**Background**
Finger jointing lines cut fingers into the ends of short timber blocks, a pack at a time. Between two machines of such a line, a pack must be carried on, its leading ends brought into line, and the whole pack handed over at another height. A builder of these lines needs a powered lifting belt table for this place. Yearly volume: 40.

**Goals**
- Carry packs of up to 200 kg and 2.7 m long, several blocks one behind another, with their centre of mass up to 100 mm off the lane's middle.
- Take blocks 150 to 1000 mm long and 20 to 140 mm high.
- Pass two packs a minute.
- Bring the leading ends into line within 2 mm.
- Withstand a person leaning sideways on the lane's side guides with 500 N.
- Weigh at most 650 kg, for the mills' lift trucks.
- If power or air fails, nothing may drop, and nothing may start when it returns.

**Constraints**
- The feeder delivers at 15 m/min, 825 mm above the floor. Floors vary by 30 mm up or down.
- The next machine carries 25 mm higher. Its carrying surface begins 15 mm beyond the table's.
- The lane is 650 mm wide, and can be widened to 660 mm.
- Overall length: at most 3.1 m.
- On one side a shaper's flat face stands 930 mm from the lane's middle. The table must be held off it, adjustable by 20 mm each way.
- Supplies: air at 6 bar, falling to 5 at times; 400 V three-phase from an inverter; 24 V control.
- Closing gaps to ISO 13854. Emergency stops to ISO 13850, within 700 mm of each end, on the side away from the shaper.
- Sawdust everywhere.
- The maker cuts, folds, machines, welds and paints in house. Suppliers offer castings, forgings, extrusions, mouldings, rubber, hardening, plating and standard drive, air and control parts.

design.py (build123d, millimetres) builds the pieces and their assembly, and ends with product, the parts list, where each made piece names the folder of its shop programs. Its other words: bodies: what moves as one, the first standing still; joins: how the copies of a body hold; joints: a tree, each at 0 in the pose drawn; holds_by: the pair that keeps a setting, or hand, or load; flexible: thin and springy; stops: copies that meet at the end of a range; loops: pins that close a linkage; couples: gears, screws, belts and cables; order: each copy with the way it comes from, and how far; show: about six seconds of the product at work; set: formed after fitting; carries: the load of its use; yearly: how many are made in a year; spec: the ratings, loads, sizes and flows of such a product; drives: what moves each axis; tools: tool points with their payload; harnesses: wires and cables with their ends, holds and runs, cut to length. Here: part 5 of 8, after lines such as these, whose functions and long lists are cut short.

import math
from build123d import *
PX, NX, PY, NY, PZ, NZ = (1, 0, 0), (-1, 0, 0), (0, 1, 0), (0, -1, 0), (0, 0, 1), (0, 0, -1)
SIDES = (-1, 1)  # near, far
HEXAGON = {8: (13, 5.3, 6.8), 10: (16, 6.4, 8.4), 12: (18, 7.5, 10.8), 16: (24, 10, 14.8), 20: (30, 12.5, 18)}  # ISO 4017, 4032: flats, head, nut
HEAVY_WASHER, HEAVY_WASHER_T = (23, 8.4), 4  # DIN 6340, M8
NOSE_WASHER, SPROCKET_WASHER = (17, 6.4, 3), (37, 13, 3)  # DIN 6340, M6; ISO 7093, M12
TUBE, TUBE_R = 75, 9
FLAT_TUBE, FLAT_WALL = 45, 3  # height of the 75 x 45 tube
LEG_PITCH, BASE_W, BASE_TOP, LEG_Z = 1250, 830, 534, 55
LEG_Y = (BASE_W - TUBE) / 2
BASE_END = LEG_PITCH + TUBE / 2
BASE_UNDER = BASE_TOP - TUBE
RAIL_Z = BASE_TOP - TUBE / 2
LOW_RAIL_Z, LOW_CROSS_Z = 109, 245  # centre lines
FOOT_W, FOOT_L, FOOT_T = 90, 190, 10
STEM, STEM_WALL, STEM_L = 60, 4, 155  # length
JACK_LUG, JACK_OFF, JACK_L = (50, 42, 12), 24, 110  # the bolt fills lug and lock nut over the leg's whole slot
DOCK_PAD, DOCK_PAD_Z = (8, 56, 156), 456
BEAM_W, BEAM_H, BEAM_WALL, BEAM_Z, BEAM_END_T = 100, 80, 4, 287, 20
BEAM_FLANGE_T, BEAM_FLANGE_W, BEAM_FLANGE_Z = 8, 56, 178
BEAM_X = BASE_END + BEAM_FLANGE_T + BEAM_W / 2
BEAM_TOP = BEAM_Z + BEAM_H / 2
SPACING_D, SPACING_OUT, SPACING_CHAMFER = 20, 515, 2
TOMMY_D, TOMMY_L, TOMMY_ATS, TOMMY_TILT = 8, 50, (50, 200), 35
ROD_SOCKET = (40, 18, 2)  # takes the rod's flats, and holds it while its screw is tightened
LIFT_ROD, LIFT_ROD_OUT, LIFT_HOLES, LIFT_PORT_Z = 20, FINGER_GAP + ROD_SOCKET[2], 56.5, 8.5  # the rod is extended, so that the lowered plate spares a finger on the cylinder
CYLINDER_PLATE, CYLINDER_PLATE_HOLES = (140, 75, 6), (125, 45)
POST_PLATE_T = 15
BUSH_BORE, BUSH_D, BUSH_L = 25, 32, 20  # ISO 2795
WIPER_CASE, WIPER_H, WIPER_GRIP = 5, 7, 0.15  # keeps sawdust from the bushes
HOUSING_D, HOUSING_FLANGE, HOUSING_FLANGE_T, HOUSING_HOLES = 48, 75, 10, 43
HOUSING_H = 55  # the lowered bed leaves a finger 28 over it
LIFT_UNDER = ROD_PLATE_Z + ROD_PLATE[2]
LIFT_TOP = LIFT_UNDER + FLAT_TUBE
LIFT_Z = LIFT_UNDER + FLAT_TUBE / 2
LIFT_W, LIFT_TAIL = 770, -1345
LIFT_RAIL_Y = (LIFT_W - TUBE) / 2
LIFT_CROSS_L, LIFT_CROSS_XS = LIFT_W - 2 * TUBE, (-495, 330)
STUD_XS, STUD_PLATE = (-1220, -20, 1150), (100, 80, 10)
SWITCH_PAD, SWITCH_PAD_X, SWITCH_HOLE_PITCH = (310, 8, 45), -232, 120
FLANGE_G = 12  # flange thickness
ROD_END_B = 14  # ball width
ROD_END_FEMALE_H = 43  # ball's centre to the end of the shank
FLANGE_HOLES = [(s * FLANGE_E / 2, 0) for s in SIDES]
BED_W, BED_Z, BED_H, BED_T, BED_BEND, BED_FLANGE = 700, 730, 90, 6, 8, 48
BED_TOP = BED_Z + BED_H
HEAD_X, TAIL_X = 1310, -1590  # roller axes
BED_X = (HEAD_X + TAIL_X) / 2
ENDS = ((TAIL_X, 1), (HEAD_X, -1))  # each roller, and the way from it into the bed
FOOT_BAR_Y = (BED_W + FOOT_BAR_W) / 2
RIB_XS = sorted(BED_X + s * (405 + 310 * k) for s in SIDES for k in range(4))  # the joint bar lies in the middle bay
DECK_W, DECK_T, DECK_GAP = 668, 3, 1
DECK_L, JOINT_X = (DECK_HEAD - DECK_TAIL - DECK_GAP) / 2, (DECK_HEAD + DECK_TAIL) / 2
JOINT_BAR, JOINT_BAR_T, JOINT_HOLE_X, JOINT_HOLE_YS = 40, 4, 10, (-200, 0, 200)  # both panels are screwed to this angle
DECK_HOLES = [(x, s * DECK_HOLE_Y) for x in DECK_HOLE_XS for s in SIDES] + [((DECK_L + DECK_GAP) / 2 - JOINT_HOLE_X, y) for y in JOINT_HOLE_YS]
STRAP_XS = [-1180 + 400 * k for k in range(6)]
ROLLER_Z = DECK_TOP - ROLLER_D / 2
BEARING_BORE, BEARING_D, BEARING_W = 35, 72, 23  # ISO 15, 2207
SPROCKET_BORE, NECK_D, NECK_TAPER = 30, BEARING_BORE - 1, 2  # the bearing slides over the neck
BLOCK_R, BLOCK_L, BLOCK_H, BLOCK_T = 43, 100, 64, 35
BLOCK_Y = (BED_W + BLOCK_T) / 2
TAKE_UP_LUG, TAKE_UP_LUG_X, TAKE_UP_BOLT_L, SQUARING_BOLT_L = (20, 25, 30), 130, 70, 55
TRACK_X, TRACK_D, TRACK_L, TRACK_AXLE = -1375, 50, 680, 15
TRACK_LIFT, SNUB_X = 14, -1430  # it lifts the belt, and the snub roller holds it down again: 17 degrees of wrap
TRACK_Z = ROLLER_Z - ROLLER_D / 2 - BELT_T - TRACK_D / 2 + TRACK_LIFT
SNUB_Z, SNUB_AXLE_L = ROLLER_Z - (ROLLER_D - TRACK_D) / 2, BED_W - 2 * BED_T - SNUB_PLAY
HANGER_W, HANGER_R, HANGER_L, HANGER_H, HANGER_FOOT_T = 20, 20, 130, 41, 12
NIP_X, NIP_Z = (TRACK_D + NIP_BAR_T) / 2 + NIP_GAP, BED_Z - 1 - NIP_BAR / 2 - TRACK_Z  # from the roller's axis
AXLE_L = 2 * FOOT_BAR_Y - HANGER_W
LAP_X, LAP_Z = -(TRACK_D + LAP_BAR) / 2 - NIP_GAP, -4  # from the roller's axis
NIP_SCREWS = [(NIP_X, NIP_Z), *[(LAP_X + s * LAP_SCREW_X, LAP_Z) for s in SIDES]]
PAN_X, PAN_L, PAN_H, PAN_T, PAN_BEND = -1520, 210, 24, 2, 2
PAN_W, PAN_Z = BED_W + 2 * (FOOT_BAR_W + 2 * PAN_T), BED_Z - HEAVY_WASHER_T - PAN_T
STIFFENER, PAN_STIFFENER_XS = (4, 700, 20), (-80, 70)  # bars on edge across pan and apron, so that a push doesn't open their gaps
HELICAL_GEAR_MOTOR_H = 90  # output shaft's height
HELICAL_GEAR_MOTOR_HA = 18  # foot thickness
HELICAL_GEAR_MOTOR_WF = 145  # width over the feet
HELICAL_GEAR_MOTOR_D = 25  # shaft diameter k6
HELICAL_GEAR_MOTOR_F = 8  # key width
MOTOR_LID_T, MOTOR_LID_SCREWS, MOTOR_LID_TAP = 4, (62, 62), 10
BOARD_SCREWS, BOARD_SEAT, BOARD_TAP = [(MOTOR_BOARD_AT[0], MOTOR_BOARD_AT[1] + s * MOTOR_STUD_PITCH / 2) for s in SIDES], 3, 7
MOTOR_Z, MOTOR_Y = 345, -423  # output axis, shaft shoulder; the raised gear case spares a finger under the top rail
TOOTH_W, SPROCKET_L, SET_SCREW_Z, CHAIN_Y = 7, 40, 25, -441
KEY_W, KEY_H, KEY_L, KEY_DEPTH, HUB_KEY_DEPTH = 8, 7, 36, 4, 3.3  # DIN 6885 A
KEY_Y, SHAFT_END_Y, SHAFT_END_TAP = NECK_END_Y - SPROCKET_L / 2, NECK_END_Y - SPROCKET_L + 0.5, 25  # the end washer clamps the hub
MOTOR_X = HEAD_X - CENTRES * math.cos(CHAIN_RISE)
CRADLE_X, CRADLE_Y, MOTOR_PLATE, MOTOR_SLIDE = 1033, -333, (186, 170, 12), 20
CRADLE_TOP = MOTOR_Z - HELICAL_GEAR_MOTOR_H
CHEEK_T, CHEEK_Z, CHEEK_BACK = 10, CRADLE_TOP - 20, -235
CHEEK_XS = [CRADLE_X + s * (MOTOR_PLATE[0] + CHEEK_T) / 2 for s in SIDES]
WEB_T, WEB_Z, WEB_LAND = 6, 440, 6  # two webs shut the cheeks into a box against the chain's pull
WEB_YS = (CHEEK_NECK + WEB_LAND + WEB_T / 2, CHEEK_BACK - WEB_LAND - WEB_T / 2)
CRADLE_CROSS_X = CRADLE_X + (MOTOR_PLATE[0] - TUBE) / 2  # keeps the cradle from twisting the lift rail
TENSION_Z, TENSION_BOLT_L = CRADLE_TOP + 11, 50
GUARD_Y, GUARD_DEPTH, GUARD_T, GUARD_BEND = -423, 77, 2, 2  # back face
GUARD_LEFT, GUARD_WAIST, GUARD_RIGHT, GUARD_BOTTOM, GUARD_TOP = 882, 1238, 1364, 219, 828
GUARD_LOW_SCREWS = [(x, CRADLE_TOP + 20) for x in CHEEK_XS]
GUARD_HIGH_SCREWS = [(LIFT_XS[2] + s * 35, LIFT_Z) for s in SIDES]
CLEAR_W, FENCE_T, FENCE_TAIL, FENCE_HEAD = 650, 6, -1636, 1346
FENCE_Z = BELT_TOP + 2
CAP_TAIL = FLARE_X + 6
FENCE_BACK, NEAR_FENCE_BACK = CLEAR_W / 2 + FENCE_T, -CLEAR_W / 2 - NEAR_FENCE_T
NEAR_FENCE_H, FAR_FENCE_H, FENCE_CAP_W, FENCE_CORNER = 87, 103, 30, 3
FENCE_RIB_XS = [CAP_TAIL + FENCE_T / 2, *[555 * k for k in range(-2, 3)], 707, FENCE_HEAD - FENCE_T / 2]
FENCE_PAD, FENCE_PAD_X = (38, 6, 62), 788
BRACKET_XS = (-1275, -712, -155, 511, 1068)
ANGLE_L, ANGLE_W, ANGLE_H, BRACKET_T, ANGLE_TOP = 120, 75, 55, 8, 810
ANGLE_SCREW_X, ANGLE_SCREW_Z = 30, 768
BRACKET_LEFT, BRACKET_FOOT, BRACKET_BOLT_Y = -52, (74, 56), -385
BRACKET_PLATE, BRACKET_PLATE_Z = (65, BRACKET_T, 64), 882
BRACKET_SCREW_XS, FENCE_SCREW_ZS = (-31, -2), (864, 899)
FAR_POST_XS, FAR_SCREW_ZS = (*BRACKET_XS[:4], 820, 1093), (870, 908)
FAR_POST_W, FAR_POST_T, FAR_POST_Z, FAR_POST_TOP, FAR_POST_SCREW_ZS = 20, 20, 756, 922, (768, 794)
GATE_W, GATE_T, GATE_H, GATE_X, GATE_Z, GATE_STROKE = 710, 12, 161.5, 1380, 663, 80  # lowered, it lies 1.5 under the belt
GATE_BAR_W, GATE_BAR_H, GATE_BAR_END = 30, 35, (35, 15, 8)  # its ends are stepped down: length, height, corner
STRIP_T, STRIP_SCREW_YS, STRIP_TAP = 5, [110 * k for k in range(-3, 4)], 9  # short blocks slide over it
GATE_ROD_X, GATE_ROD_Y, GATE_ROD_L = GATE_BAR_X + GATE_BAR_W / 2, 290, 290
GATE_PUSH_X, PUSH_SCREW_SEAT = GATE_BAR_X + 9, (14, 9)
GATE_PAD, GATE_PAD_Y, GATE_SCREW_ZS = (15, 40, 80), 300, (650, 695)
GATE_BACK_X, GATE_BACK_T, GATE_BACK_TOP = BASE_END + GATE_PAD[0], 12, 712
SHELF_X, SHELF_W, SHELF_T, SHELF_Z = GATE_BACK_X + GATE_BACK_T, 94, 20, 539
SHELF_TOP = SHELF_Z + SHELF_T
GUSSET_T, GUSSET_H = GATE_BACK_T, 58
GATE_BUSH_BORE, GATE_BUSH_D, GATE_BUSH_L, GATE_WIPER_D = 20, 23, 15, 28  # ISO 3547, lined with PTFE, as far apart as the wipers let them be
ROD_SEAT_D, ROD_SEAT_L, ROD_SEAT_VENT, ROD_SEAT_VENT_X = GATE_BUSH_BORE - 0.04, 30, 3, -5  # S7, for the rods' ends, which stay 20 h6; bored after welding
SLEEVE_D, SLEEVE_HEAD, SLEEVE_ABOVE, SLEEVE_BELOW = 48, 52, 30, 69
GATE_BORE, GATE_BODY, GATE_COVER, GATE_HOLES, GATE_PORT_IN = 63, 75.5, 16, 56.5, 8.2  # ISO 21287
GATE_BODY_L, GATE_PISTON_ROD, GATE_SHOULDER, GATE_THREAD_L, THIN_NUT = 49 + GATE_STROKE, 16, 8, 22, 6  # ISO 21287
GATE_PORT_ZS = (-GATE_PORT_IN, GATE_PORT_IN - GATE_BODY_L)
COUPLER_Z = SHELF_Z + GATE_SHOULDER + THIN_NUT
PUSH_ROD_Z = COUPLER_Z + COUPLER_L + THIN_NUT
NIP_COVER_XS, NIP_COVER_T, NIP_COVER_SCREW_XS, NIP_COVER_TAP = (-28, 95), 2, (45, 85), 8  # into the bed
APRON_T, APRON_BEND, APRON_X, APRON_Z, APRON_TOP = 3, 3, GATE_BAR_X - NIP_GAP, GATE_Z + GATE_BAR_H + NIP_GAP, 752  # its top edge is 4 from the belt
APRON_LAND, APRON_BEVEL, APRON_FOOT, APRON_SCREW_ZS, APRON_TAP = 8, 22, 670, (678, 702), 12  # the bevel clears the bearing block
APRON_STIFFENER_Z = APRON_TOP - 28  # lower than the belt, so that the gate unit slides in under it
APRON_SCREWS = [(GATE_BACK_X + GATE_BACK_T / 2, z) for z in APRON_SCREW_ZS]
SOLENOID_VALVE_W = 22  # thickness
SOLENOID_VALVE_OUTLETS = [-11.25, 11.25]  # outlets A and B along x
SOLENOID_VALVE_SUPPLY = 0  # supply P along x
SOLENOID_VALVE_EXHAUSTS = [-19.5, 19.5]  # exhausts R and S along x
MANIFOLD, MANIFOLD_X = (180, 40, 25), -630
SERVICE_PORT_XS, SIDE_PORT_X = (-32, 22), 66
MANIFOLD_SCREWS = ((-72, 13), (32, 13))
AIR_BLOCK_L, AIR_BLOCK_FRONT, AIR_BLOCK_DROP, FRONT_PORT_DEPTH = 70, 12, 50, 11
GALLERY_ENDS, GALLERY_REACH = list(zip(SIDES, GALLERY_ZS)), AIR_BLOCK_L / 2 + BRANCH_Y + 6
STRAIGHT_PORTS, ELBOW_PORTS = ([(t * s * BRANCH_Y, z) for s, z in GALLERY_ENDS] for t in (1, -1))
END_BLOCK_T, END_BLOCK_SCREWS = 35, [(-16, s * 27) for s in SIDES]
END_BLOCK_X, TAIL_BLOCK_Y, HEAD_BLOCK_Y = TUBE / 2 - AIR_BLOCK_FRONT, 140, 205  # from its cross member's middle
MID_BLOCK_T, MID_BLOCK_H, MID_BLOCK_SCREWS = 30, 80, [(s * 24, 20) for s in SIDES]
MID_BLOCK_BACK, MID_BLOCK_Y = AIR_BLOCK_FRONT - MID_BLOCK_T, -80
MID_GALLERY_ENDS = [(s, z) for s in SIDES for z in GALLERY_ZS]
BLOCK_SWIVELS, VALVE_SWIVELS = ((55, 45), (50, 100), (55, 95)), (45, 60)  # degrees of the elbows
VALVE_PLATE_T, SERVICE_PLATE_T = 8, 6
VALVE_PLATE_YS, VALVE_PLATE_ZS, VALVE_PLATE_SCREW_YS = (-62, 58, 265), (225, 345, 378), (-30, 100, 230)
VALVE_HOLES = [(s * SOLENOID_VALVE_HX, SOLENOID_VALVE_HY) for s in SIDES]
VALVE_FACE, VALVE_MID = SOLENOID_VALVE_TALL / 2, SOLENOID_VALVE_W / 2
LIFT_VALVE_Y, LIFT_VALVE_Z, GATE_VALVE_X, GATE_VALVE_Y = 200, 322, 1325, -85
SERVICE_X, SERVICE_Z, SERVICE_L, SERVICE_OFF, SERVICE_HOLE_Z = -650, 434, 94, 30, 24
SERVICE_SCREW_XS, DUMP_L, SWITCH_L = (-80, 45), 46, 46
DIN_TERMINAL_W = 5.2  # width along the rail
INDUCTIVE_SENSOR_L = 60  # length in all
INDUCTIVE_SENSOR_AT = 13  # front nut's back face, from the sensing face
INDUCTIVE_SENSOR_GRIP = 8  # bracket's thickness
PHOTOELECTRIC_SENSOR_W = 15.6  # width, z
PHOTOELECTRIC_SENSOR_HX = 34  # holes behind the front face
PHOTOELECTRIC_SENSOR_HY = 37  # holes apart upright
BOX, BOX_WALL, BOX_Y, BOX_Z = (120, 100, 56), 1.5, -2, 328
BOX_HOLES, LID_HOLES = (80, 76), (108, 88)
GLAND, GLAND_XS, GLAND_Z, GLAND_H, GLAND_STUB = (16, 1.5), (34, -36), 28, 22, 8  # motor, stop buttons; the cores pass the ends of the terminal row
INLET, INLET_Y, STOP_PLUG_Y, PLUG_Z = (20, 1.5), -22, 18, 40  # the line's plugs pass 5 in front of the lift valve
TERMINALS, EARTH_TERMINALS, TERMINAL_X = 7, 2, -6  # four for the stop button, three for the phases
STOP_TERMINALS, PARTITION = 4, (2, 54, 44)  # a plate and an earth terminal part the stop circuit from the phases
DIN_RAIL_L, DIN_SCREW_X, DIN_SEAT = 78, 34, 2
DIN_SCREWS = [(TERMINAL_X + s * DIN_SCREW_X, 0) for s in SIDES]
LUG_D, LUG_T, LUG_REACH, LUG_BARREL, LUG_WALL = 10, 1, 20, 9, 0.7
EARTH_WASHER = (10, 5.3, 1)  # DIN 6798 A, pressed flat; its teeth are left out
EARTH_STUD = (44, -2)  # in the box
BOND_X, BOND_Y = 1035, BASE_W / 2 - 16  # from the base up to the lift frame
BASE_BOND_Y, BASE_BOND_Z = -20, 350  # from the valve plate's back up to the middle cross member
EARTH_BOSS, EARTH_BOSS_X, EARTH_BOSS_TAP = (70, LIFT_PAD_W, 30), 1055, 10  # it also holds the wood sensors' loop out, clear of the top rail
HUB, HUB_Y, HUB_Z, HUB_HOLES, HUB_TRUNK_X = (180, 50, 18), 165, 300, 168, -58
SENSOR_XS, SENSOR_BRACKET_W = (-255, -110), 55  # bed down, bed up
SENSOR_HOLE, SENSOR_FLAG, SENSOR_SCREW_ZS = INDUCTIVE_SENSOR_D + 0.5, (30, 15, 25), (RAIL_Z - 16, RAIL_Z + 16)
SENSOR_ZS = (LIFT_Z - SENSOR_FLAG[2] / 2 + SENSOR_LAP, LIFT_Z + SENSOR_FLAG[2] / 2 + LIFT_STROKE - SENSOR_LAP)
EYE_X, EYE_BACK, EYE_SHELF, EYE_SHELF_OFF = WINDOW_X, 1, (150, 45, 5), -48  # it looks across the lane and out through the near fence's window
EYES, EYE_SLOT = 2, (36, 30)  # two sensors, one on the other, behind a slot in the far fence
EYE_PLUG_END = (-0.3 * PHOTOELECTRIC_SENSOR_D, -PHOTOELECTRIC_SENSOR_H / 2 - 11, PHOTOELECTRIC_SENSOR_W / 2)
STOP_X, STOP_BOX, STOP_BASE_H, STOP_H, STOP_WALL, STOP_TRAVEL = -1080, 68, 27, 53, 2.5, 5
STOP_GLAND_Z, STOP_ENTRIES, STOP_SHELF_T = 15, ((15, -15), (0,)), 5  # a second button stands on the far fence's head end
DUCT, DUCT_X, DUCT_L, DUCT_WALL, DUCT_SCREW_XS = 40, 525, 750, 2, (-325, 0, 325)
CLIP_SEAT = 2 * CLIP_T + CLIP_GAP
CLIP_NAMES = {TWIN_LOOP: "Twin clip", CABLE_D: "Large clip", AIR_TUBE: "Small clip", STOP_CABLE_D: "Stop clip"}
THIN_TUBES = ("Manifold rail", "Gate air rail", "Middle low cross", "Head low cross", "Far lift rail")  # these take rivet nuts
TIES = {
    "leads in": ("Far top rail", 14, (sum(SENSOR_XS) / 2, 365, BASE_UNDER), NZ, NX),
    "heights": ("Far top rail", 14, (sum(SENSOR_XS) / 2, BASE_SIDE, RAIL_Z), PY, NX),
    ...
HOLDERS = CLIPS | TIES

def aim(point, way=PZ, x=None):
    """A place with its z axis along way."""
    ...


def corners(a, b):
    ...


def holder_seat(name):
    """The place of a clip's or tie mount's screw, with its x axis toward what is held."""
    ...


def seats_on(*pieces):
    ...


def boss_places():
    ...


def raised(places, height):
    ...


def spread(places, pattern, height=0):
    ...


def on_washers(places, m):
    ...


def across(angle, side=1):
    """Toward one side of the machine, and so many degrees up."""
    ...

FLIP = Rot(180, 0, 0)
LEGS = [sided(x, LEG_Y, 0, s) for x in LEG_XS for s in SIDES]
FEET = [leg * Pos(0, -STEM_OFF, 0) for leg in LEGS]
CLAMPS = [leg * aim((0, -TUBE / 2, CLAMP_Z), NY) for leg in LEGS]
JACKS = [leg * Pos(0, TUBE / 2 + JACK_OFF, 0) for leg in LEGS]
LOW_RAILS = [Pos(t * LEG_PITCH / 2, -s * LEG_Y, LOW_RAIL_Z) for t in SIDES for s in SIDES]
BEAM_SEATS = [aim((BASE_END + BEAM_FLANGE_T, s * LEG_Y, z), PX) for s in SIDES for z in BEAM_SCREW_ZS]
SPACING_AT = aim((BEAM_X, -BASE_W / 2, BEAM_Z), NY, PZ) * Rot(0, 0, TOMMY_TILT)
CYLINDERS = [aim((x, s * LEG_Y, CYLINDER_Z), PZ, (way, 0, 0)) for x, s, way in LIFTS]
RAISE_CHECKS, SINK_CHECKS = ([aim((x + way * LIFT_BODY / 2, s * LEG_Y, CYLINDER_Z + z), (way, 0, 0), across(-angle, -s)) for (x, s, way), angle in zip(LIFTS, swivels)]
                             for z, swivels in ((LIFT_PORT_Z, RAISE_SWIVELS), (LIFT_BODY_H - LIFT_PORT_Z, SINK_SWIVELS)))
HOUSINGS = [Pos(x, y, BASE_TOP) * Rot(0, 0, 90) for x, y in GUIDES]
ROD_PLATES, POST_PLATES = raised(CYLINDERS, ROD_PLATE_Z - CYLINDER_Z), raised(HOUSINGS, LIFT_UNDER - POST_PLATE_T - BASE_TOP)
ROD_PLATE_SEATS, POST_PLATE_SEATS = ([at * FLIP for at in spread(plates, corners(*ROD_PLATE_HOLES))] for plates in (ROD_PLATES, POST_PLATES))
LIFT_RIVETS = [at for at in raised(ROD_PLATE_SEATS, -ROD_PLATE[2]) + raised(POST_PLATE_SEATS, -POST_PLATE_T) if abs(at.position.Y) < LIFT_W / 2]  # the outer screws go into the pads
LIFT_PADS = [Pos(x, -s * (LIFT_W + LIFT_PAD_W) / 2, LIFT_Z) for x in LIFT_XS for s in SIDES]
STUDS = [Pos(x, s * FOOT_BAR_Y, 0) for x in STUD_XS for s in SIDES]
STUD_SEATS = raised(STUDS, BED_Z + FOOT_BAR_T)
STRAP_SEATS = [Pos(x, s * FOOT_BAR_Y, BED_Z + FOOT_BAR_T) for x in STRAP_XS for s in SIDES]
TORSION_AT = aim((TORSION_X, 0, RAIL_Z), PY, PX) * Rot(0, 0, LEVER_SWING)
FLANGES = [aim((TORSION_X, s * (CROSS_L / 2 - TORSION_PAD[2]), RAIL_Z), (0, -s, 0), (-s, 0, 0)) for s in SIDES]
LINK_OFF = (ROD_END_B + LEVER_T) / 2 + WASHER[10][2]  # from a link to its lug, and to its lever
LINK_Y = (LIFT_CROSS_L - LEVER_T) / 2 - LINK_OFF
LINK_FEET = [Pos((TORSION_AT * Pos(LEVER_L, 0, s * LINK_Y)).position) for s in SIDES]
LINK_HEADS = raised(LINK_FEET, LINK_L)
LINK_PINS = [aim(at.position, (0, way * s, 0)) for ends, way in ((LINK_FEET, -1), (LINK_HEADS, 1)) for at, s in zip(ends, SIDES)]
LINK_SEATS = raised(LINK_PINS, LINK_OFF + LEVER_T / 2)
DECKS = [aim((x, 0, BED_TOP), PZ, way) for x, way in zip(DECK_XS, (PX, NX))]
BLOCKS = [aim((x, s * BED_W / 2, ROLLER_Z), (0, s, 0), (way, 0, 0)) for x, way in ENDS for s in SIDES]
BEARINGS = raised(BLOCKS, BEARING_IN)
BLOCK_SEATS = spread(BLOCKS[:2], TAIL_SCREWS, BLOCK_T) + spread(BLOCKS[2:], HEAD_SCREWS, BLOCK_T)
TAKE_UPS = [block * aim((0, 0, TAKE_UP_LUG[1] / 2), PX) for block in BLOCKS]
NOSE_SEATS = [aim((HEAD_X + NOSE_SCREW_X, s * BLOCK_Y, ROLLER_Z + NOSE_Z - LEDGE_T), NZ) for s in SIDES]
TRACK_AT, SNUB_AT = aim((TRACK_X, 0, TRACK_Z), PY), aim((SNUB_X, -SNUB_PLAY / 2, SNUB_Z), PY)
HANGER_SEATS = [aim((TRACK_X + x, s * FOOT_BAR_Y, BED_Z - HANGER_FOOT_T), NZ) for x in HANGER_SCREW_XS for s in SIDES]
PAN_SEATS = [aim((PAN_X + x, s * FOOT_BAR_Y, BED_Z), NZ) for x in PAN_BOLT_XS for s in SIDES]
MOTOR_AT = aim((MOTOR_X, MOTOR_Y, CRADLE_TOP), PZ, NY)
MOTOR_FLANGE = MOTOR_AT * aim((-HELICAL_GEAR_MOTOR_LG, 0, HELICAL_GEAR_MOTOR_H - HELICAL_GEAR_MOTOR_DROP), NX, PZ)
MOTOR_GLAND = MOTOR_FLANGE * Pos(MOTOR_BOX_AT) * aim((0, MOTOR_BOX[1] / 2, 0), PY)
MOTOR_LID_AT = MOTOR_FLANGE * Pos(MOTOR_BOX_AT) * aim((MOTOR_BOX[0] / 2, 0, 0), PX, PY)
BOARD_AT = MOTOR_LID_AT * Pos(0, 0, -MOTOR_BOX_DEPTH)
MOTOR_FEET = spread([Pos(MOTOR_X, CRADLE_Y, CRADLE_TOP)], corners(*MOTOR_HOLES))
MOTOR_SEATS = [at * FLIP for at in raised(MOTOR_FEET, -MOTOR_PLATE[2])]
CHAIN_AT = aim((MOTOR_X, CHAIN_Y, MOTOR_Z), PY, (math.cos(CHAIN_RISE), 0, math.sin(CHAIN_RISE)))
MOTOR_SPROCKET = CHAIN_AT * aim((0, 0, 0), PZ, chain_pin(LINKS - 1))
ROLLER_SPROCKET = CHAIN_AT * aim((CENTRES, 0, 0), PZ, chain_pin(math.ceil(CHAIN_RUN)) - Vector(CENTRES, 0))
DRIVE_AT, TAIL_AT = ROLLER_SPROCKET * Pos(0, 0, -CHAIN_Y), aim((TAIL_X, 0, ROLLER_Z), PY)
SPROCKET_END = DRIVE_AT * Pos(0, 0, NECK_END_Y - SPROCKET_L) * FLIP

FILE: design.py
GUARD_AT = aim((GUARD_LEFT, GUARD_Y, GUARD_BOTTOM), NY, PX)
BOSSES = raised([GUARD_AT * at for at in boss_places()], GUARD_DEPTH - GUARD_T)

ANGLE_SEATS = [aim((x + s * ANGLE_SCREW_X, -BED_W / 2 - BRACKET_T, ANGLE_SCREW_Z), NY) for x in BRACKET_XS for s in SIDES]
BRACKETS = [Pos(x, BRACKET_BOLT_Y, ANGLE_TOP + BRACKET_T) for x in BRACKET_XS]
EYE_SEATS = [aim((EYE_X, FENCE_BACK + EYE_BACK, FENCE_Z + EYE_SHELF[2] + k * PHOTOELECTRIC_SENSOR_W), PZ, NY) for k in range(EYES)]
EYE_PLUGS = [at * aim(EYE_PLUG_END, NY) for at in EYE_SEATS]

GATE_SEATS = [aim((SHELF_X, s * GATE_PAD_Y, z), PX) for s in SIDES for z in GATE_SCREW_ZS]
SLEEVES = [Pos(GATE_ROD_X, s * GATE_ROD_Y, SHELF_TOP) for s in SIDES]
GATE_CYLINDER = aim((GATE_PUSH_X, 0, SHELF_Z), PZ, NX)
GATE_CHECKS = [GATE_CYLINDER * aim((GATE_BODY / 2, 0, z), PX, NY) for z in GATE_PORT_ZS]

MANIFOLD_AT = Pos(MANIFOLD_X, LEG_Y, LOW_RAIL_Z + (FLAT_TUBE + MANIFOLD[2]) / 2)
MANIFOLD_IN, MANIFOLD_OUT = (MANIFOLD_AT * aim((s * MANIFOLD[0] / 2, 0, 0), (s, 0, 0)) for s in SIDES)
MANIFOLD_ELBOWS = [MANIFOLD_AT * aim((x, -MANIFOLD[1] / 2, 0), NY, way) for x, way in zip((*SERVICE_PORT_XS, SIDE_PORT_X), ((-1, 0, 3), (-1, 0, 3), PX))]
SWITCH_AT = MANIFOLD_AT * aim((SIDE_PORT_X, MANIFOLD[1] / 2, 0), PY, PX)
AIR_BLOCKS = TAIL_BLOCK, MID_BLOCK, HEAD_BLOCK = [aim((x, y, BASE_UNDER), PZ, way) for x, y, way in (
    (END_BLOCK_X - LEG_PITCH, TAIL_BLOCK_Y, PX), (MID_BLOCK_BACK - TUBE / 2, MID_BLOCK_Y, NX), (LEG_PITCH - END_BLOCK_X, HEAD_BLOCK_Y, NX))]
# Ports come in pairs: to raise, to sink
TAIL_FRONTS, TO_TAIL, HEAD_FRONTS = ([block * aim((AIR_BLOCK_FRONT, y, z), PX) for y, z in STRAIGHT_PORTS] for block in AIR_BLOCKS)
TAIL_ELBOWS, MID_ELBOWS, HEAD_ELBOWS = ([block * aim((AIR_BLOCK_FRONT, y, z), PX, across(angle)) for (y, z), angle in zip(ELBOW_PORTS, swivels)]
                                        for block, swivels in zip(AIR_BLOCKS, BLOCK_SWIVELS))
TAIL_ENDS, HEAD_ENDS, TO_HEAD, MID_ENDS = ([block * aim((0, s * AIR_BLOCK_L / 2, z), (0, s, 0), way) for s, z in ends] for block, ends, way in (
    (TAIL_BLOCK, GALLERY_ENDS, NX), (HEAD_BLOCK, GALLERY_ENDS, PX), (MID_BLOCK, MID_GALLERY_ENDS[:2], PX), (MID_BLOCK, MID_GALLERY_ENDS[2:], PX)))
MID_FEEDS = [MID_BLOCK * aim((MID_BLOCK_BACK, y, z), NX, PY) for y, z in STRAIGHT_PORTS]
VALVES = [aim((-TUBE / 2, LIFT_VALVE_Y, LIFT_VALVE_Z), PX, PY), aim((GATE_VALVE_X, GATE_VALVE_Y, BEAM_TOP), PZ, NY)]
LIFT_INLET, GATE_INLET = (valve * aim((SOLENOID_VALVE_SUPPLY, -VALVE_FACE, VALVE_MID), NY, (-1, 0, 1)) for valve in VALVES)
LIFT_OUTLETS, GATE_OUTLETS = ([valve * aim((x, VALVE_FACE, VALVE_MID), PY, NX) * Rot(0, 0, angle) for x, angle in zip(SOLENOID_VALVE_OUTLETS, VALVE_SWIVELS)] for valve in VALVES)
VALVE_PLATE_SEATS = [aim((-TUBE / 2, y, LOW_CROSS_Z), NX) for y in VALVE_PLATE_SCREW_YS]
VALVE_SEATS = spread(VALVES, VALVE_HOLES, SOLENOID_VALVE_W)
SERVICE_AT = Pos(SERVICE_X, BASE_W / 2 + SERVICE_PLATE_T, SERVICE_Z)
SERVICE_IN, DUMP_AT = (SERVICE_AT * aim((s * SERVICE_L / 2, SERVICE_OFF, 0), (s, 0, 0), (0, -1, -2)) for s in SIDES)
SERVICE_OUT = DUMP_AT * Pos(0, 0, DUMP_L)

BOX_AT = aim((-TUBE / 2, BOX_Y, BOX_Z), PX, PY)
HUB_AT = aim((-TUBE / 2 - VALVE_PLATE_T, HUB_Y, HUB_Z), NX, PY)
STOPS = STOP_AT, HEAD_STOP_AT = [aim((STOP_X, BED_W / 2, ROLLER_Z), PY, PZ), aim((FENCE_HEAD - STOP_BOX / 2, FENCE_BACK + STOP_BOX / 2, FENCE_Z + FAR_FENCE_H), PZ, PY)]
DUCT_AT = aim((DUCT_X, BASE_W / 2, RAIL_Z), PY, PX)
BOX_GLANDS = [BOX_AT * aim((x, BOX[1] / 2, GLAND_Z), PY, PZ) for x in GLAND_XS]
STOP_GLANDS = [at * aim((x, STOP_BOX / 2, STOP_GLAND_Z), PY, PX) for at, entries in zip(STOPS, STOP_ENTRIES) for x in entries]
CONNECTOR_AT, STOP_PLUG_AT = (BOX_AT * aim((BOX[0] / 2, y, PLUG_Z), PX, PY) for y in (INLET_Y, STOP_PLUG_Y))
RAIL_SEATS = [BOX_AT * Pos(TERMINAL_X + (k - (TERMINALS + EARTH_TERMINALS + 1) / 2) * DIN_TERMINAL_W + SIDES[k > STOP_TERMINALS] * PARTITION[0] / 2, 0, BOX_WALL + DIN_SEAT)
              for k in range(TERMINALS + EARTH_TERMINALS + 2)]
STOP_SEATS, POWER_SEATS = RAIL_SEATS[1:STOP_TERMINALS + 1], RAIL_SEATS[STOP_TERMINALS + 1:-1]  # the latter: earth, three phases, earth
LUGS = [BOX_AT * aim((*EARTH_STUD, BOX_WALL), PZ, PY), aim((BOND_X, BOND_Y, BASE_TOP), PZ, NX), aim((BOND_X, LIFT_W / 2 + EARTH_BOSS[1], LIFT_Z), PY, NX),
        aim((-TUBE / 2 - VALVE_PLATE_T, BASE_BOND_Y, BASE_BOND_Z), NX, PZ), aim((-TUBE / 2, BASE_BOND_Y, RAIL_Z), NX, NZ)]
HOLDER_PIECES = {name: "Tie mount" if name in TIES else CLIP_NAMES[d] for name, (piece, d, *_) in HOLDERS.items()}
CARRIERS = list(dict.fromkeys(piece for piece, *_ in HOLDERS.values()))
THICK_CLIP_SEATS, THIN_CLIP_SEATS = seats_on(*[piece for piece in CARRIERS if piece not in THIN_TUBES]), seats_on(*THIN_TUBES)
SENSORS = [aim((x, BASE_W / 2 - INDUCTIVE_SENSOR_AT, z), NY) for x, z in zip(SENSOR_XS, SENSOR_ZS)]
SENSOR_SOCKETS = [aim(at.position, PY, NZ) for at in raised(SENSORS, -INDUCTIVE_SENSOR_L)]
SWITCH_SOCKET = SWITCH_AT * Pos(0, 0, SWITCH_L)

PLACES = {
    # base
    "Near top rail": [Pos(0, -LEG_Y, RAIL_Z)],
    "Far top rail": [Pos(0, LEG_Y, RAIL_Z)],
    "Rail cap": [aim((t * BASE_END, s * LEG_Y, RAIL_Z), (-t, 0, 0), PY) for t in SIDES for s in SIDES],
    "Tail top cross": [Pos(-LEG_PITCH, 0, RAIL_Z)],
    "Middle top cross": [Pos(0, 0, RAIL_Z)],
    "Head top cross": [Pos(LEG_PITCH, 0, RAIL_Z)],
    "Leg": raised(LEGS[:4], LEG_Z),
    "Head leg": raised(LEGS[4:], LEG_Z),
    "Leg sleeve": raised(BEAM_SEATS, -BEAM_FLANGE_T - TUBE),
    "Manifold rail": LOW_RAILS[:1],
    "Gate air rail": LOW_RAILS[2:3],
    "Low rail": LOW_RAILS[1::2],
    "Low cross": [Pos(-LEG_PITCH, 0, LOW_CROSS_Z)],
    "Middle low cross": [Pos(0, 0, LOW_CROSS_Z)],
    "Head low cross": [Pos(LEG_PITCH, 0, LOW_CROSS_Z)],
    "Jack lug": [leg * Pos(0, TUBE / 2, LEG_Z) for leg in LEGS],
    "Docking pad": [aim((t * BASE_END, s * LEG_Y, DOCK_PAD_Z), PZ, (t, 0, 0)) for t in SIDES for s in SIDES],
    "Foot plate": FEET,
    "Foot stem": raised(FEET, FOOT_T),
    "Stem bar": [foot * Pos(0, STEM_WALL - STEM / 2, FOOT_T + STEM_L) for foot in FEET],
    "Leg clamp washer": CLAMPS,
    "Leg clamp bolt": on_washers(CLAMPS, 12),
    "Jack bolt": [at * FLIP for at in raised(JACKS, FOOT_T + HEXAGON[12][1])],  # stands on its head
    "Jack lock nut": raised(JACKS, LEG_Z + JACK_LUG[2]),
    # end beam
    "End beam": [Pos(BEAM_X, 0, BEAM_Z)],
    "Beam end plate": [aim((BEAM_X, s * BASE_W / 2, BEAM_Z), (0, -s, 0), PX) for s in SIDES],
    "Beam flange": [Pos(BASE_END, s * LEG_Y, BEAM_FLANGE_Z) for s in SIDES],
    "Beam washer": BEAM_SEATS,
    "Beam screw": on_washers(BEAM_SEATS, 10),
    "Beam nut": [at * FLIP for at in raised(BEAM_SEATS, -BEAM_FLANGE_T - TUBE)],
    "Spacing rod": [SPACING_AT],
    "Spacing washer": [SPACING_AT],
    "Spacing lock nut": on_washers([SPACING_AT], SPACING_D),
    "Tommy bar": [SPACING_AT * aim((TOMMY_L / 2, 0, SPACING_OUT - at), PX, PZ) for at in TOMMY_ATS],
    # lift cylinders and guides
    "Cylinder plate": raised(CYLINDERS, -CYLINDER_PLATE[2]),
    "Cylinder screw": [at * FLIP for at in spread(CYLINDERS, corners(LIFT_HOLES, LIFT_HOLES), -CYLINDER_PLATE[2])],
    "Cylinder plate screw": spread(CYLINDERS, corners(*CYLINDER_PLATE_HOLES)),
    "Lift cylinder body": CYLINDERS,
    "Lift cylinder rod": CYLINDERS,
    "Check valve": RAISE_CHECKS + SINK_CHECKS,
    "Guide housing": HOUSINGS,
    "Guide housing screw": spread(HOUSINGS, corners(HOUSING_HOLES, HOUSING_HOLES), HOUSING_FLANGE_T),
    "Guide bush": raised(HOUSINGS, HOUSING_H - WIPER_H - BUSH_L),
    "Guide wiper": raised(HOUSINGS, HOUSING_H),
    "Guide post": POST_PLATES,
    "Post plate": POST_PLATES,
    "Guide post screw": raised(POST_PLATES, POST_PLATE_T),
    "Rod plate": ROD_PLATES,
    "Rod screw": raised(ROD_PLATES, ROD_SOCKET[2]),
    "Rod plate screw": ROD_PLATE_SEATS,
    "Post plate screw": POST_PLATE_SEATS,
    "Rivet nut": LIFT_RIVETS + VALVE_PLATE_SEATS,
    # lift frame
    "Near lift rail": [Pos(0, -LIFT_RAIL_Y, LIFT_Z)],
    "Far lift rail": [Pos(0, LIFT_RAIL_Y, LIFT_Z)],
    "Lift rail cap": [aim((x, s * LIFT_RAIL_Y, LIFT_Z), way, PY) for x, way in ((LIFT_TAIL, PX), (BASE_END, NX)) for s in SIDES],
    "Tail lift cross": [Pos(-LEG_PITCH, 0, LIFT_Z)],
    "Lift cross": [Pos(x, 0, LIFT_Z) for x in (*LIFT_CROSS_XS, CRADLE_CROSS_X)],
    "Head lift cross": [Pos(LEG_PITCH, 0, LIFT_Z)],
    "Lift pad": LIFT_PADS[:5],
    "Guard lift pad": LIFT_PADS[5:],
    "Stud plate": raised(STUDS, LIFT_TOP),
    "Mounting strip": [Pos(SWITCH_PAD_X, -LIFT_W / 2, LIFT_Z)],
    "Cradle cheek": [Pos(x, CRADLE_Y, CRADLE_TOP) for x in CHEEK_XS],
    "Cradle web": [Pos(CRADLE_X, y, WEB_Z) for y in WEB_YS],
    "Motor plate": [Pos(CRADLE_X, CRADLE_Y, CRADLE_TOP)],
    "Gate pad": [Pos(BASE_END, s * GATE_PAD_Y, LIFT_UNDER) for s in SIDES],
    "Earth boss": [Pos(EARTH_BOSS_X, LIFT_W / 2, LIFT_Z)],
    "Bed stud": raised(STUDS, BED_Z),
    "Stud lock nut": raised(STUDS, LIFT_TOP + STUD_PLATE[2]),
    # torsion shaft
    "Bearing pad": FLANGES,
    "Flange bearing": FLANGES,

    "Flange bearing outer": FLANGES,
    "Flange bearing inner": FLANGES,
    "Flange washer": spread(FLANGES, FLANGE_HOLES, FLANGE_G),
    "Flange bolt": on_washers(spread(FLANGES, FLANGE_HOLES, FLANGE_G), 10),
    "Torsion shaft": [TORSION_AT],
    "Torsion lever": [TORSION_AT * Pos(0, 0, s * (LINK_Y - LINK_OFF)) for s in SIDES],
    "Link lug": [at * Pos(0, s * LINK_OFF) for at, s in zip(LINK_HEADS, SIDES)],
    "Male rod end": LINK_HEADS,
    "Male rod end ball": LINK_HEADS,
    "Female rod end": [at * FLIP for at in LINK_FEET],
    "Female rod end ball": [at * FLIP for at in LINK_FEET],
    "Link lock nut": raised(LINK_FEET, ROD_END_FEMALE_H),
    "Link washer": raised(LINK_PINS, ROD_END_B / 2) + LINK_SEATS,
    "Link screw": on_washers(LINK_SEATS, 10),
    "Link nut": [at * FLIP for at in raised(LINK_PINS, -ROD_END_B / 2)],
    # bed
    "Near bed side": [Pos(BED_X, -BED_W / 2, BED_Z)],
    "Far bed side": [Pos(BED_X, BED_W / 2, BED_Z)],
    "Bed bar": [Pos(BED_X, s * FOOT_BAR_Y, BED_Z) for s in SIDES],
    "Bed rib": [Pos(x, 0, BED_TOP) for x in RIB_XS],
    "Joint bar": [aim((JOINT_X - JOINT_BAR / 2, 0, BED_TOP), NZ, PY)],
    "Backing plate": [at * FLIP for at in raised(BLOCKS[:2], -BED_T)],
    "Head backing plate": [at * FLIP for at in raised(BLOCKS[2:], -BED_T)],
    "Take-up lug": [Pos(x + way * TAKE_UP_LUG_X, s * (BED_W + TAKE_UP_LUG[1]) / 2, ROLLER_Z) for x, way in ENDS for s in SIDES],
    "Bed washer": STUD_SEATS,
    "Bed screw": on_washers(STUD_SEATS, 10),
    "Deck panel": DECKS,
    "Deck screw": spread(DECKS, DECK_HOLES, DECK_T),
    "Return bar": [Pos(x, 0, BED_Z) for x in STRAP_XS],
    "Return bar washer": STRAP_SEATS,
    "Return bar screw": on_washers(STRAP_SEATS, 10),
    # rollers and belt
    "Bearing block": [BLOCKS[0], BLOCKS[1] * Pos(0, 0, BLOCK_T) * FLIP],
    "Head bearing block": [BLOCKS[2] * Pos(0, 0, BLOCK_T) * FLIP, BLOCKS[3]],
    "Block washer": BLOCK_SEATS,
    "Block screw": on_washers(BLOCK_SEATS, 10),
    "Take-up bolt": raised(TAKE_UPS[:2], BLOCK_L + TAKE_UP_BOLT_L),
    "Squaring bolt": raised(TAKE_UPS[2:], BLOCK_L + SQUARING_BOLT_L),
    "Take-up lock nut": raised(TAKE_UPS, TAKE_UP_LUG_X + TAKE_UP_LUG[0] / 2),
    "Bearing outer": BEARINGS,
    "Bearing inner": BEARINGS,
    "Shaft circlip": raised(BEARINGS, BEARING_W),
    "Bore circlip": [at * side for at in BEARINGS[::2] for side in (FLIP, Pos(0, 0, BEARING_W))],
    "Drive shaft": [DRIVE_AT * FLIP],
    "Drive roller stub": [DRIVE_AT],
    "Drive roller tube": [DRIVE_AT],
    "Drive roller lagging": [DRIVE_AT],
    "Tail roller stub": [TAIL_AT * FLIP, TAIL_AT],
    "Tail roller tube": [TAIL_AT],
    "Belt": [Pos(BED_X, 0, ROLLER_Z)],
    "Tracking hanger": [Pos(TRACK_X, s * FOOT_BAR_Y, TRACK_Z) for s in SIDES],
    "Hanger washer": HANGER_SEATS,
    "Hanger bolt": on_washers(HANGER_SEATS, 8),
    "Tracking axle": [TRACK_AT],
    "Tracking roller": [TRACK_AT],
    "Axle screw": [aim((TRACK_X, s * (AXLE_L / 2 + HANGER_W), TRACK_Z), (0, s, 0)) for s in SIDES],
    "Snub axle": [SNUB_AT],
    "Snub roller": [SNUB_AT],
    "Snub screw": [aim((SNUB_X, -BED_W / 2, SNUB_Z), NY)],
    "Snub shoulder screw": raised([SNUB_AT], SNUB_AXLE_L / 2),
    "Nip bar": [Pos(TRACK_X + NIP_X, 0, TRACK_Z + NIP_Z)],
    "Lap bar": [Pos(TRACK_X + LAP_X, 0, TRACK_Z + LAP_Z)],
    "Nip bar screw": [aim((TRACK_X + x, s * (AXLE_L / 2 + HANGER_W), TRACK_Z + z), (0, s, 0)) for x, z in NIP_SCREWS for s in SIDES],
    "Tail pan": [Pos(PAN_X, 0, PAN_Z)],
    "Pan stiffener": [Pos(PAN_X + x, 0, PAN_Z) for x in PAN_STIFFENER_XS],
    "Pan washer": PAN_SEATS + raised(PAN_SEATS, BED_Z - PAN_Z),  # over and under the sheet
    "Pan bolt": raised(PAN_SEATS, BED_Z - PAN_Z + HEAVY_WASHER_T),
    "Nose bar": [Pos(HEAD_X, 0, ROLLER_Z)],
    "Nose washer": NOSE_SEATS,
    "Nose screw": raised(NOSE_SEATS, NOSE_WASHER[2]),
    "Nip cover": [aim((HEAD_X, s * BLOCK_Y, ROLLER_Z + BLOCK_R + NIP_COVER_T / 2), (0, 0, s), NX) for s in SIDES],
    "Near tail cover": [Pos(TAIL_X, -BLOCK_Y, ROLLER_Z + BLOCK_R)],
    "Far tail cover": [Pos(TAIL_X, BLOCK_Y, ROLLER_Z + BLOCK_R)],
    "Nip cover screw": [Pos(x + way * u, s * BLOCK_Y, ROLLER_Z + BLOCK_R + NIP_COVER_T) for x, way in ENDS for u in NIP_COVER_SCREW_XS for s in SIDES],
    # drive
    "Gear case": [MOTOR_AT],
    "Motor": [MOTOR_FLANGE],
    "Motor shaft": [MOTOR_SPROCKET * aim((-HELICAL_GEAR_MOTOR_H, 0, MOTOR_Y - CHAIN_Y), PX, NZ)],
    "Cradle washer": MOTOR_SEATS,
    "Cradle bolt": on_washers(MOTOR_SEATS, 8),
    "Cradle nut": raised(MOTOR_FEET, HELICAL_GEAR_MOTOR_HA),
    "Tension bolt": [aim((MOTOR_X + HELICAL_GEAR_MOTOR_WF / 2 + TENSION_BOLT_L, CRADLE_Y, TENSION_Z), PX)],
    "Tension lock nut": [aim((CHEEK_XS[1] + CHEEK_T / 2, CRADLE_Y, TENSION_Z), PX)],
    "Motor sprocket": [MOTOR_SPROCKET * FLIP],  # hubs outward, so that the chain pulls close to the bearings
    "Roller sprocket": [ROLLER_SPROCKET * FLIP],
    "Key": [DRIVE_AT * aim((SPROCKET_BORE / 2 - KEY_DEPTH, 0, KEY_Y), PX, PZ)],
    "Set screw": [wheel * FLIP * aim((0, 0, SET_SCREW_Z), way) * Pos(0, 0, bore / 2 + proud + 8)
                  for wheel, bore, key in ((MOTOR_SPROCKET, HELICAL_GEAR_MOTOR_D, 0.35 * HELICAL_GEAR_MOTOR_F), (ROLLER_SPROCKET, SPROCKET_BORE, KEY_H - KEY_DEPTH))
                  for way, proud in ((PX, key), (PY, 0))],
    "Sprocket washer": [SPROCKET_END],
    "Sprocket bolt": raised([SPROCKET_END], SPROCKET_WASHER[2]),
    "Chain": [CHAIN_AT],
    # chain guard
    "Guard back": [GUARD_AT],
    "Guard left rim": raised([GUARD_AT], GUARD_T),
    "Guard right rim": raised([GUARD_AT], GUARD_T),
    "Guard boss": BOSSES,
    "Guard shroud": [aim((HEAD_X, GUARD_Y, ROLLER_Z), PY)],
    "Guard cover": raised([GUARD_AT], GUARD_DEPTH - GUARD_T),
    "Cover screw": raised(BOSSES, GUARD_T),
    "Guard spacer": [aim((x, GUARD_Y, z), PY) for x, z in GUARD_HIGH_SCREWS],
    "Guard upper screw": [aim((x, GUARD_Y - GUARD_T, z), NY) for x, z in GUARD_HIGH_SCREWS],
    "Guard lower screw": [aim((x, GUARD_Y - GUARD_T, z), NY) for x, z in GUARD_LOW_SCREWS],
    # fences
    "Bracket angle": [Pos(x, -BED_W / 2, ANGLE_TOP) * FLIP for x in BRACKET_XS],
    "Angle washer": ANGLE_SEATS,
    "Angle screw": on_washers(ANGLE_SEATS, 10),
    "Angle nut": [at * FLIP for at in raised(ANGLE_SEATS, -BRACKET_T - BED_T)],
    "Bracket foot": raised(BRACKETS, -BRACKET_T),
    "Bracket web": [at * Pos(BRACKET_LEFT, 0, 0) for at in BRACKETS],
    "Bracket plate": [Pos(x, NEAR_FENCE_BACK, BRACKET_PLATE_Z) for x in BRACKET_XS],
    "Bracket screw": [aim((x + u, NEAR_FENCE_BACK - BRACKET_PLATE[1], z), NY) for x in BRACKET_XS for u in BRACKET_SCREW_XS for z in FENCE_SCREW_ZS],
    "Fence clamp washer": BRACKETS,
    "Fence clamp bolt": raised(BRACKETS, HEAVY_WASHER_T),
    "Near fence": [Pos(0, -CLEAR_W / 2, FENCE_Z)],
    "Fence cap": [Pos(CAP_TAIL, -CLEAR_W / 2, FENCE_Z + NEAR_FENCE_H)],
    "Fence rib": [Pos(x, NEAR_FENCE_BACK, FENCE_Z + NEAR_FENCE_H) for x in FENCE_RIB_XS],
    "Fence pad": [Pos(FENCE_PAD_X, NEAR_FENCE_BACK, BRACKET_PLATE_Z - 3)],
    "Fence post": [Pos(x, BED_W / 2, FAR_POST_Z) for x in FAR_POST_XS],
    "Post screw": [aim((x, BED_W / 2 + FAR_POST_T, z), PY) for x in FAR_POST_XS for z in FAR_POST_SCREW_ZS],
    "Long far fence": [Pos(0, CLEAR_W / 2, FENCE_Z)],
    "Short far fence": [Pos(0, CLEAR_W / 2, FENCE_Z)],
    "Far fence screw": [aim((x, CLEAR_W / 2, z), NY) for x in FAR_POST_XS for z in FAR_SCREW_ZS],
    "Sensor shelf": [Pos(EYE_X, FENCE_BACK, FENCE_Z)],
    "Stop shelf": [HEAD_STOP_AT],
    # gate
    "Gate back": [Pos(GATE_BACK_X, 0, SHELF_Z)],
    "Gate shelf": [Pos(SHELF_X, 0, SHELF_Z)],
    "Gate gusset": [Pos(SHELF_X, s * (GATE_W - GUSSET_T) / 2, SHELF_TOP) for s in SIDES],
    "Gate back washer": GATE_SEATS,
    "Gate back screw": on_washers(GATE_SEATS, 10),
    "Gate apron": [Pos(GATE_BACK_X, 0, APRON_FOOT)],
    "Apron stiffener": [aim((APRON_X - APRON_T, 0, APRON_STIFFENER_Z), PX, PZ)],
    "Gate side cover": [Pos(GATE_BACK_X, GATE_W / 2 + APRON_T, APRON_FOOT)],
    "Apron screw": [aim((x, s * (GATE_W / 2 + sheets * APRON_T), z), (0, s, 0)) for s, sheets in zip(SIDES, (1, 2)) for x, z in APRON_SCREWS],
    "Gate sleeve": SLEEVES,
    "Gate bush": [at * Pos(0, 0, z) for at in SLEEVES for z in (WIPER_CASE - SLEEVE_BELOW, SLEEVE_ABOVE - WIPER_CASE - GATE_BUSH_L)],
    "Gate wiper": [at * end * Pos(0, 0, WIPER_H - WIPER_CASE) for at in SLEEVES for end in (Pos(0, 0, -SLEEVE_BELOW) * FLIP, Pos(0, 0, SLEEVE_ABOVE))],
    "Gate cylinder body": [GATE_CYLINDER],
    "Gate cylinder rod": [GATE_CYLINDER],
    "Gate check valve": GATE_CHECKS,
    "Gate cylinder screw": spread([GATE_CYLINDER], corners(GATE_HOLES, GATE_HOLES), SHELF_T),
    "Push rod lock nut": [Pos(GATE_PUSH_X, 0, z - THIN_NUT) for z in (COUPLER_Z, PUSH_ROD_Z)],
    "Rod coupler": [Pos(GATE_PUSH_X, 0, COUPLER_Z)],
    "Push rod": [Pos(GATE_PUSH_X, 0, PUSH_ROD_Z)],
    "Gate rod": raised(SLEEVES, GATE_Z + ROD_SEAT_L - SHELF_TOP),
    "Gate bar": [Pos(GATE_ROD_X, 0, GATE_Z)],
    "Gate plate": [Pos(GATE_X + GATE_T / 2, 0, GATE_Z + GATE_BAR_H)],
    "Gate strip": [Pos(GATE_X + GATE_T / 2, 0, GATE_Z + GATE_H)],
    "Gate strip screw": [Pos(GATE_X + GATE_T / 2, y, GATE_Z + GATE_H) for y in STRIP_SCREW_YS],
    "Gate bar screw": [Pos(GATE_PUSH_X, 0, GATE_Z + GATE_BAR_H - PUSH_SCREW_SEAT[1])],
    # air
    "Manifold": [MANIFOLD_AT],
    "Manifold screw": spread([MANIFOLD_AT], MANIFOLD_SCREWS, MANIFOLD[2] / 2),
    "Service plate": [SERVICE_AT * Pos(0, -SERVICE_PLATE_T, 0)],
    "Service plate screw": [aim((SERVICE_X + x, BASE_W / 2 + SERVICE_PLATE_T, RAIL_Z), PY) for x in SERVICE_SCREW_XS],
    "Service unit": [SERVICE_AT],
    "Service unit screw": [SERVICE_AT * aim((0, 4, s * SERVICE_HOLE_Z), PY) for s in SIDES],
    "Dump valve": [DUMP_AT],
    "Valve plate": [aim((-TUBE / 2, 0, LOW_CROSS_Z), PX, PY)],
    "Valve plate screw": raised(VALVE_PLATE_SEATS, VALVE_PLATE_T),
    "Lift valve body": VALVES[:1],
    "Lift valve ends": VALVES[:1],
    "Lift valve coil": VALVES[:1],
    "Valve body": VALVES[1:],
    "Valve ends": VALVES[1:],
    "Valve coil": VALVES[1:],
    "Valve washer": VALVE_SEATS,
    "Valve screw": on_washers(VALVE_SEATS, 4),
    "Silencer": [valve * aim((x, -VALVE_FACE, VALVE_MID), NY, PZ) for valve in VALVES for x in SOLENOID_VALVE_EXHAUSTS],
    "Elbow": [*MANIFOLD_ELBOWS, SERVICE_IN, LIFT_INLET, *LIFT_OUTLETS, GATE_INLET, *GATE_OUTLETS],
    "Soft start valve": [SERVICE_OUT],
    "Pressure switch": [SWITCH_AT],
    "Large fitting": [MANIFOLD_IN, MANIFOLD_OUT],
    "End air block": [TAIL_BLOCK, HEAD_BLOCK],
    "Middle air block": [MID_BLOCK],
    "End block screw": [at * FLIP for at in spread([TAIL_BLOCK, HEAD_BLOCK], END_BLOCK_SCREWS, -AIR_BLOCK_DROP)],
    "Middle block screw": [MID_BLOCK * aim((AIR_BLOCK_FRONT, y, z), PX) for y, z in MID_BLOCK_SCREWS],
    "Small fitting": [*TAIL_FRONTS, TAIL_ENDS[0], *MID_ENDS, *TO_TAIL, *TO_HEAD, *HEAD_FRONTS, HEAD_ENDS[1]],
    "Small elbow": [*TAIL_ELBOWS, TAIL_ENDS[1], *MID_FEEDS, *MID_ELBOWS, *HEAD_ELBOWS, HEAD_ENDS[0]],
    # electrics
    "Terminal box": [BOX_AT],
    "Box screw": spread([BOX_AT], corners(*BOX_HOLES), BOX_WALL),
    "Terminal box lid": raised([BOX_AT], BOX[2]),
    "Lid screw": spread([BOX_AT], corners(*LID_HOLES), BOX[2]),
    "DIN rail": [BOX_AT * Pos(TERMINAL_X, 0, BOX_WALL)],
    "DIN rail screw": spread([BOX_AT], DIN_SCREWS, BOX_WALL + 1),
    "Terminal": STOP_SEATS + POWER_SEATS[1:-1],
    "Earth terminal": [POWER_SEATS[0], POWER_SEATS[-1]],
    "Partition plate": [STOP_SEATS[-1] * Pos((DIN_TERMINAL_W + PARTITION[0]) / 2, 0)],
    "End clip": [RAIL_SEATS[0], RAIL_SEATS[-1]],
    "Small earth lug": LUGS[:1],
    "Earth lug": LUGS[1:],
    "Earth washer": raised(LUGS, LUG_T),
    "Earth screw": raised(LUGS, LUG_T + EARTH_WASHER[2]),
    "Stud board": [BOARD_AT],
    "Stud board screw": spread([BOARD_AT], BOARD_SCREWS, BOARD_SEAT),
    "Motor lid": [MOTOR_LID_AT],
    "Motor lid screw": spread([MOTOR_LID_AT], corners(*MOTOR_LID_SCREWS), MOTOR_LID_T),
    "EMC gland": [BOX_GLANDS[0], MOTOR_GLAND],
    "EMC gland nut": [BOX_GLANDS[0] * Pos(0, 0, -BOX_WALL) * FLIP],
    "Cable gland": [BOX_GLANDS[1], *STOP_GLANDS],
    "Gland nut": [at * FLIP for at in raised([BOX_GLANDS[1], STOP_PLUG_AT], -BOX_WALL) + raised(STOP_GLANDS, -STOP_WALL)],
    "Stop connector": [STOP_PLUG_AT],
    **{piece: [holder_seat(name) for name in HOLDERS if HOLDER_PIECES[name] == piece] for piece in (*CLIP_NAMES.values(), "Tie mount")},
    "Clip screw": raised(THICK_CLIP_SEATS, CLIP_SEAT),
    "Long clip screw": raised(THIN_CLIP_SEATS, CLIP_SEAT),
    "Small rivet nut": THIN_CLIP_SEATS + spread([MANIFOLD_AT], MANIFOLD_SCREWS, -MANIFOLD[2] / 2),
    "Angled socket": [*SENSOR_SOCKETS, SWITCH_SOCKET],
    "Straight socket": EYE_PLUGS,
    "Line connector": [CONNECTOR_AT],
    "Connector nut": [CONNECTOR_AT * Pos(0, 0, -BOX_WALL) * FLIP],
    "Sensor hub": [HUB_AT],
    "Hub screw": spread([HUB_AT], [(s * HUB_HOLES / 2, 0) for s in SIDES], HUB[2]),
    "Sensor bracket": [Pos(x, BASE_W / 2, RAIL_Z) for x in SENSOR_XS],

    "Sensor bracket screw": [aim((x, BASE_W / 2 + INDUCTIVE_SENSOR_GRIP, z), PY) for x in SENSOR_XS for z in SENSOR_SCREW_ZS],
    "Height sensor": SENSORS,
    "Sensor nut": raised(SENSORS, -INDUCTIVE_SENSOR_AT) + [at * FLIP for at in raised(SENSORS, -INDUCTIVE_SENSOR_AT - INDUCTIVE_SENSOR_GRIP)],
    "Sensor flag": [Pos(x, LIFT_W / 2, LIFT_Z) for x in SENSOR_XS],
    "Wood sensor": EYE_SEATS,
    "Wood sensor lens": EYE_SEATS,
    "Sensor screw": spread(EYE_SEATS[-1:], [(-PHOTOELECTRIC_SENSOR_HX, s * PHOTOELECTRIC_SENSOR_HY / 2) for s in SIDES], PHOTOELECTRIC_SENSOR_W),
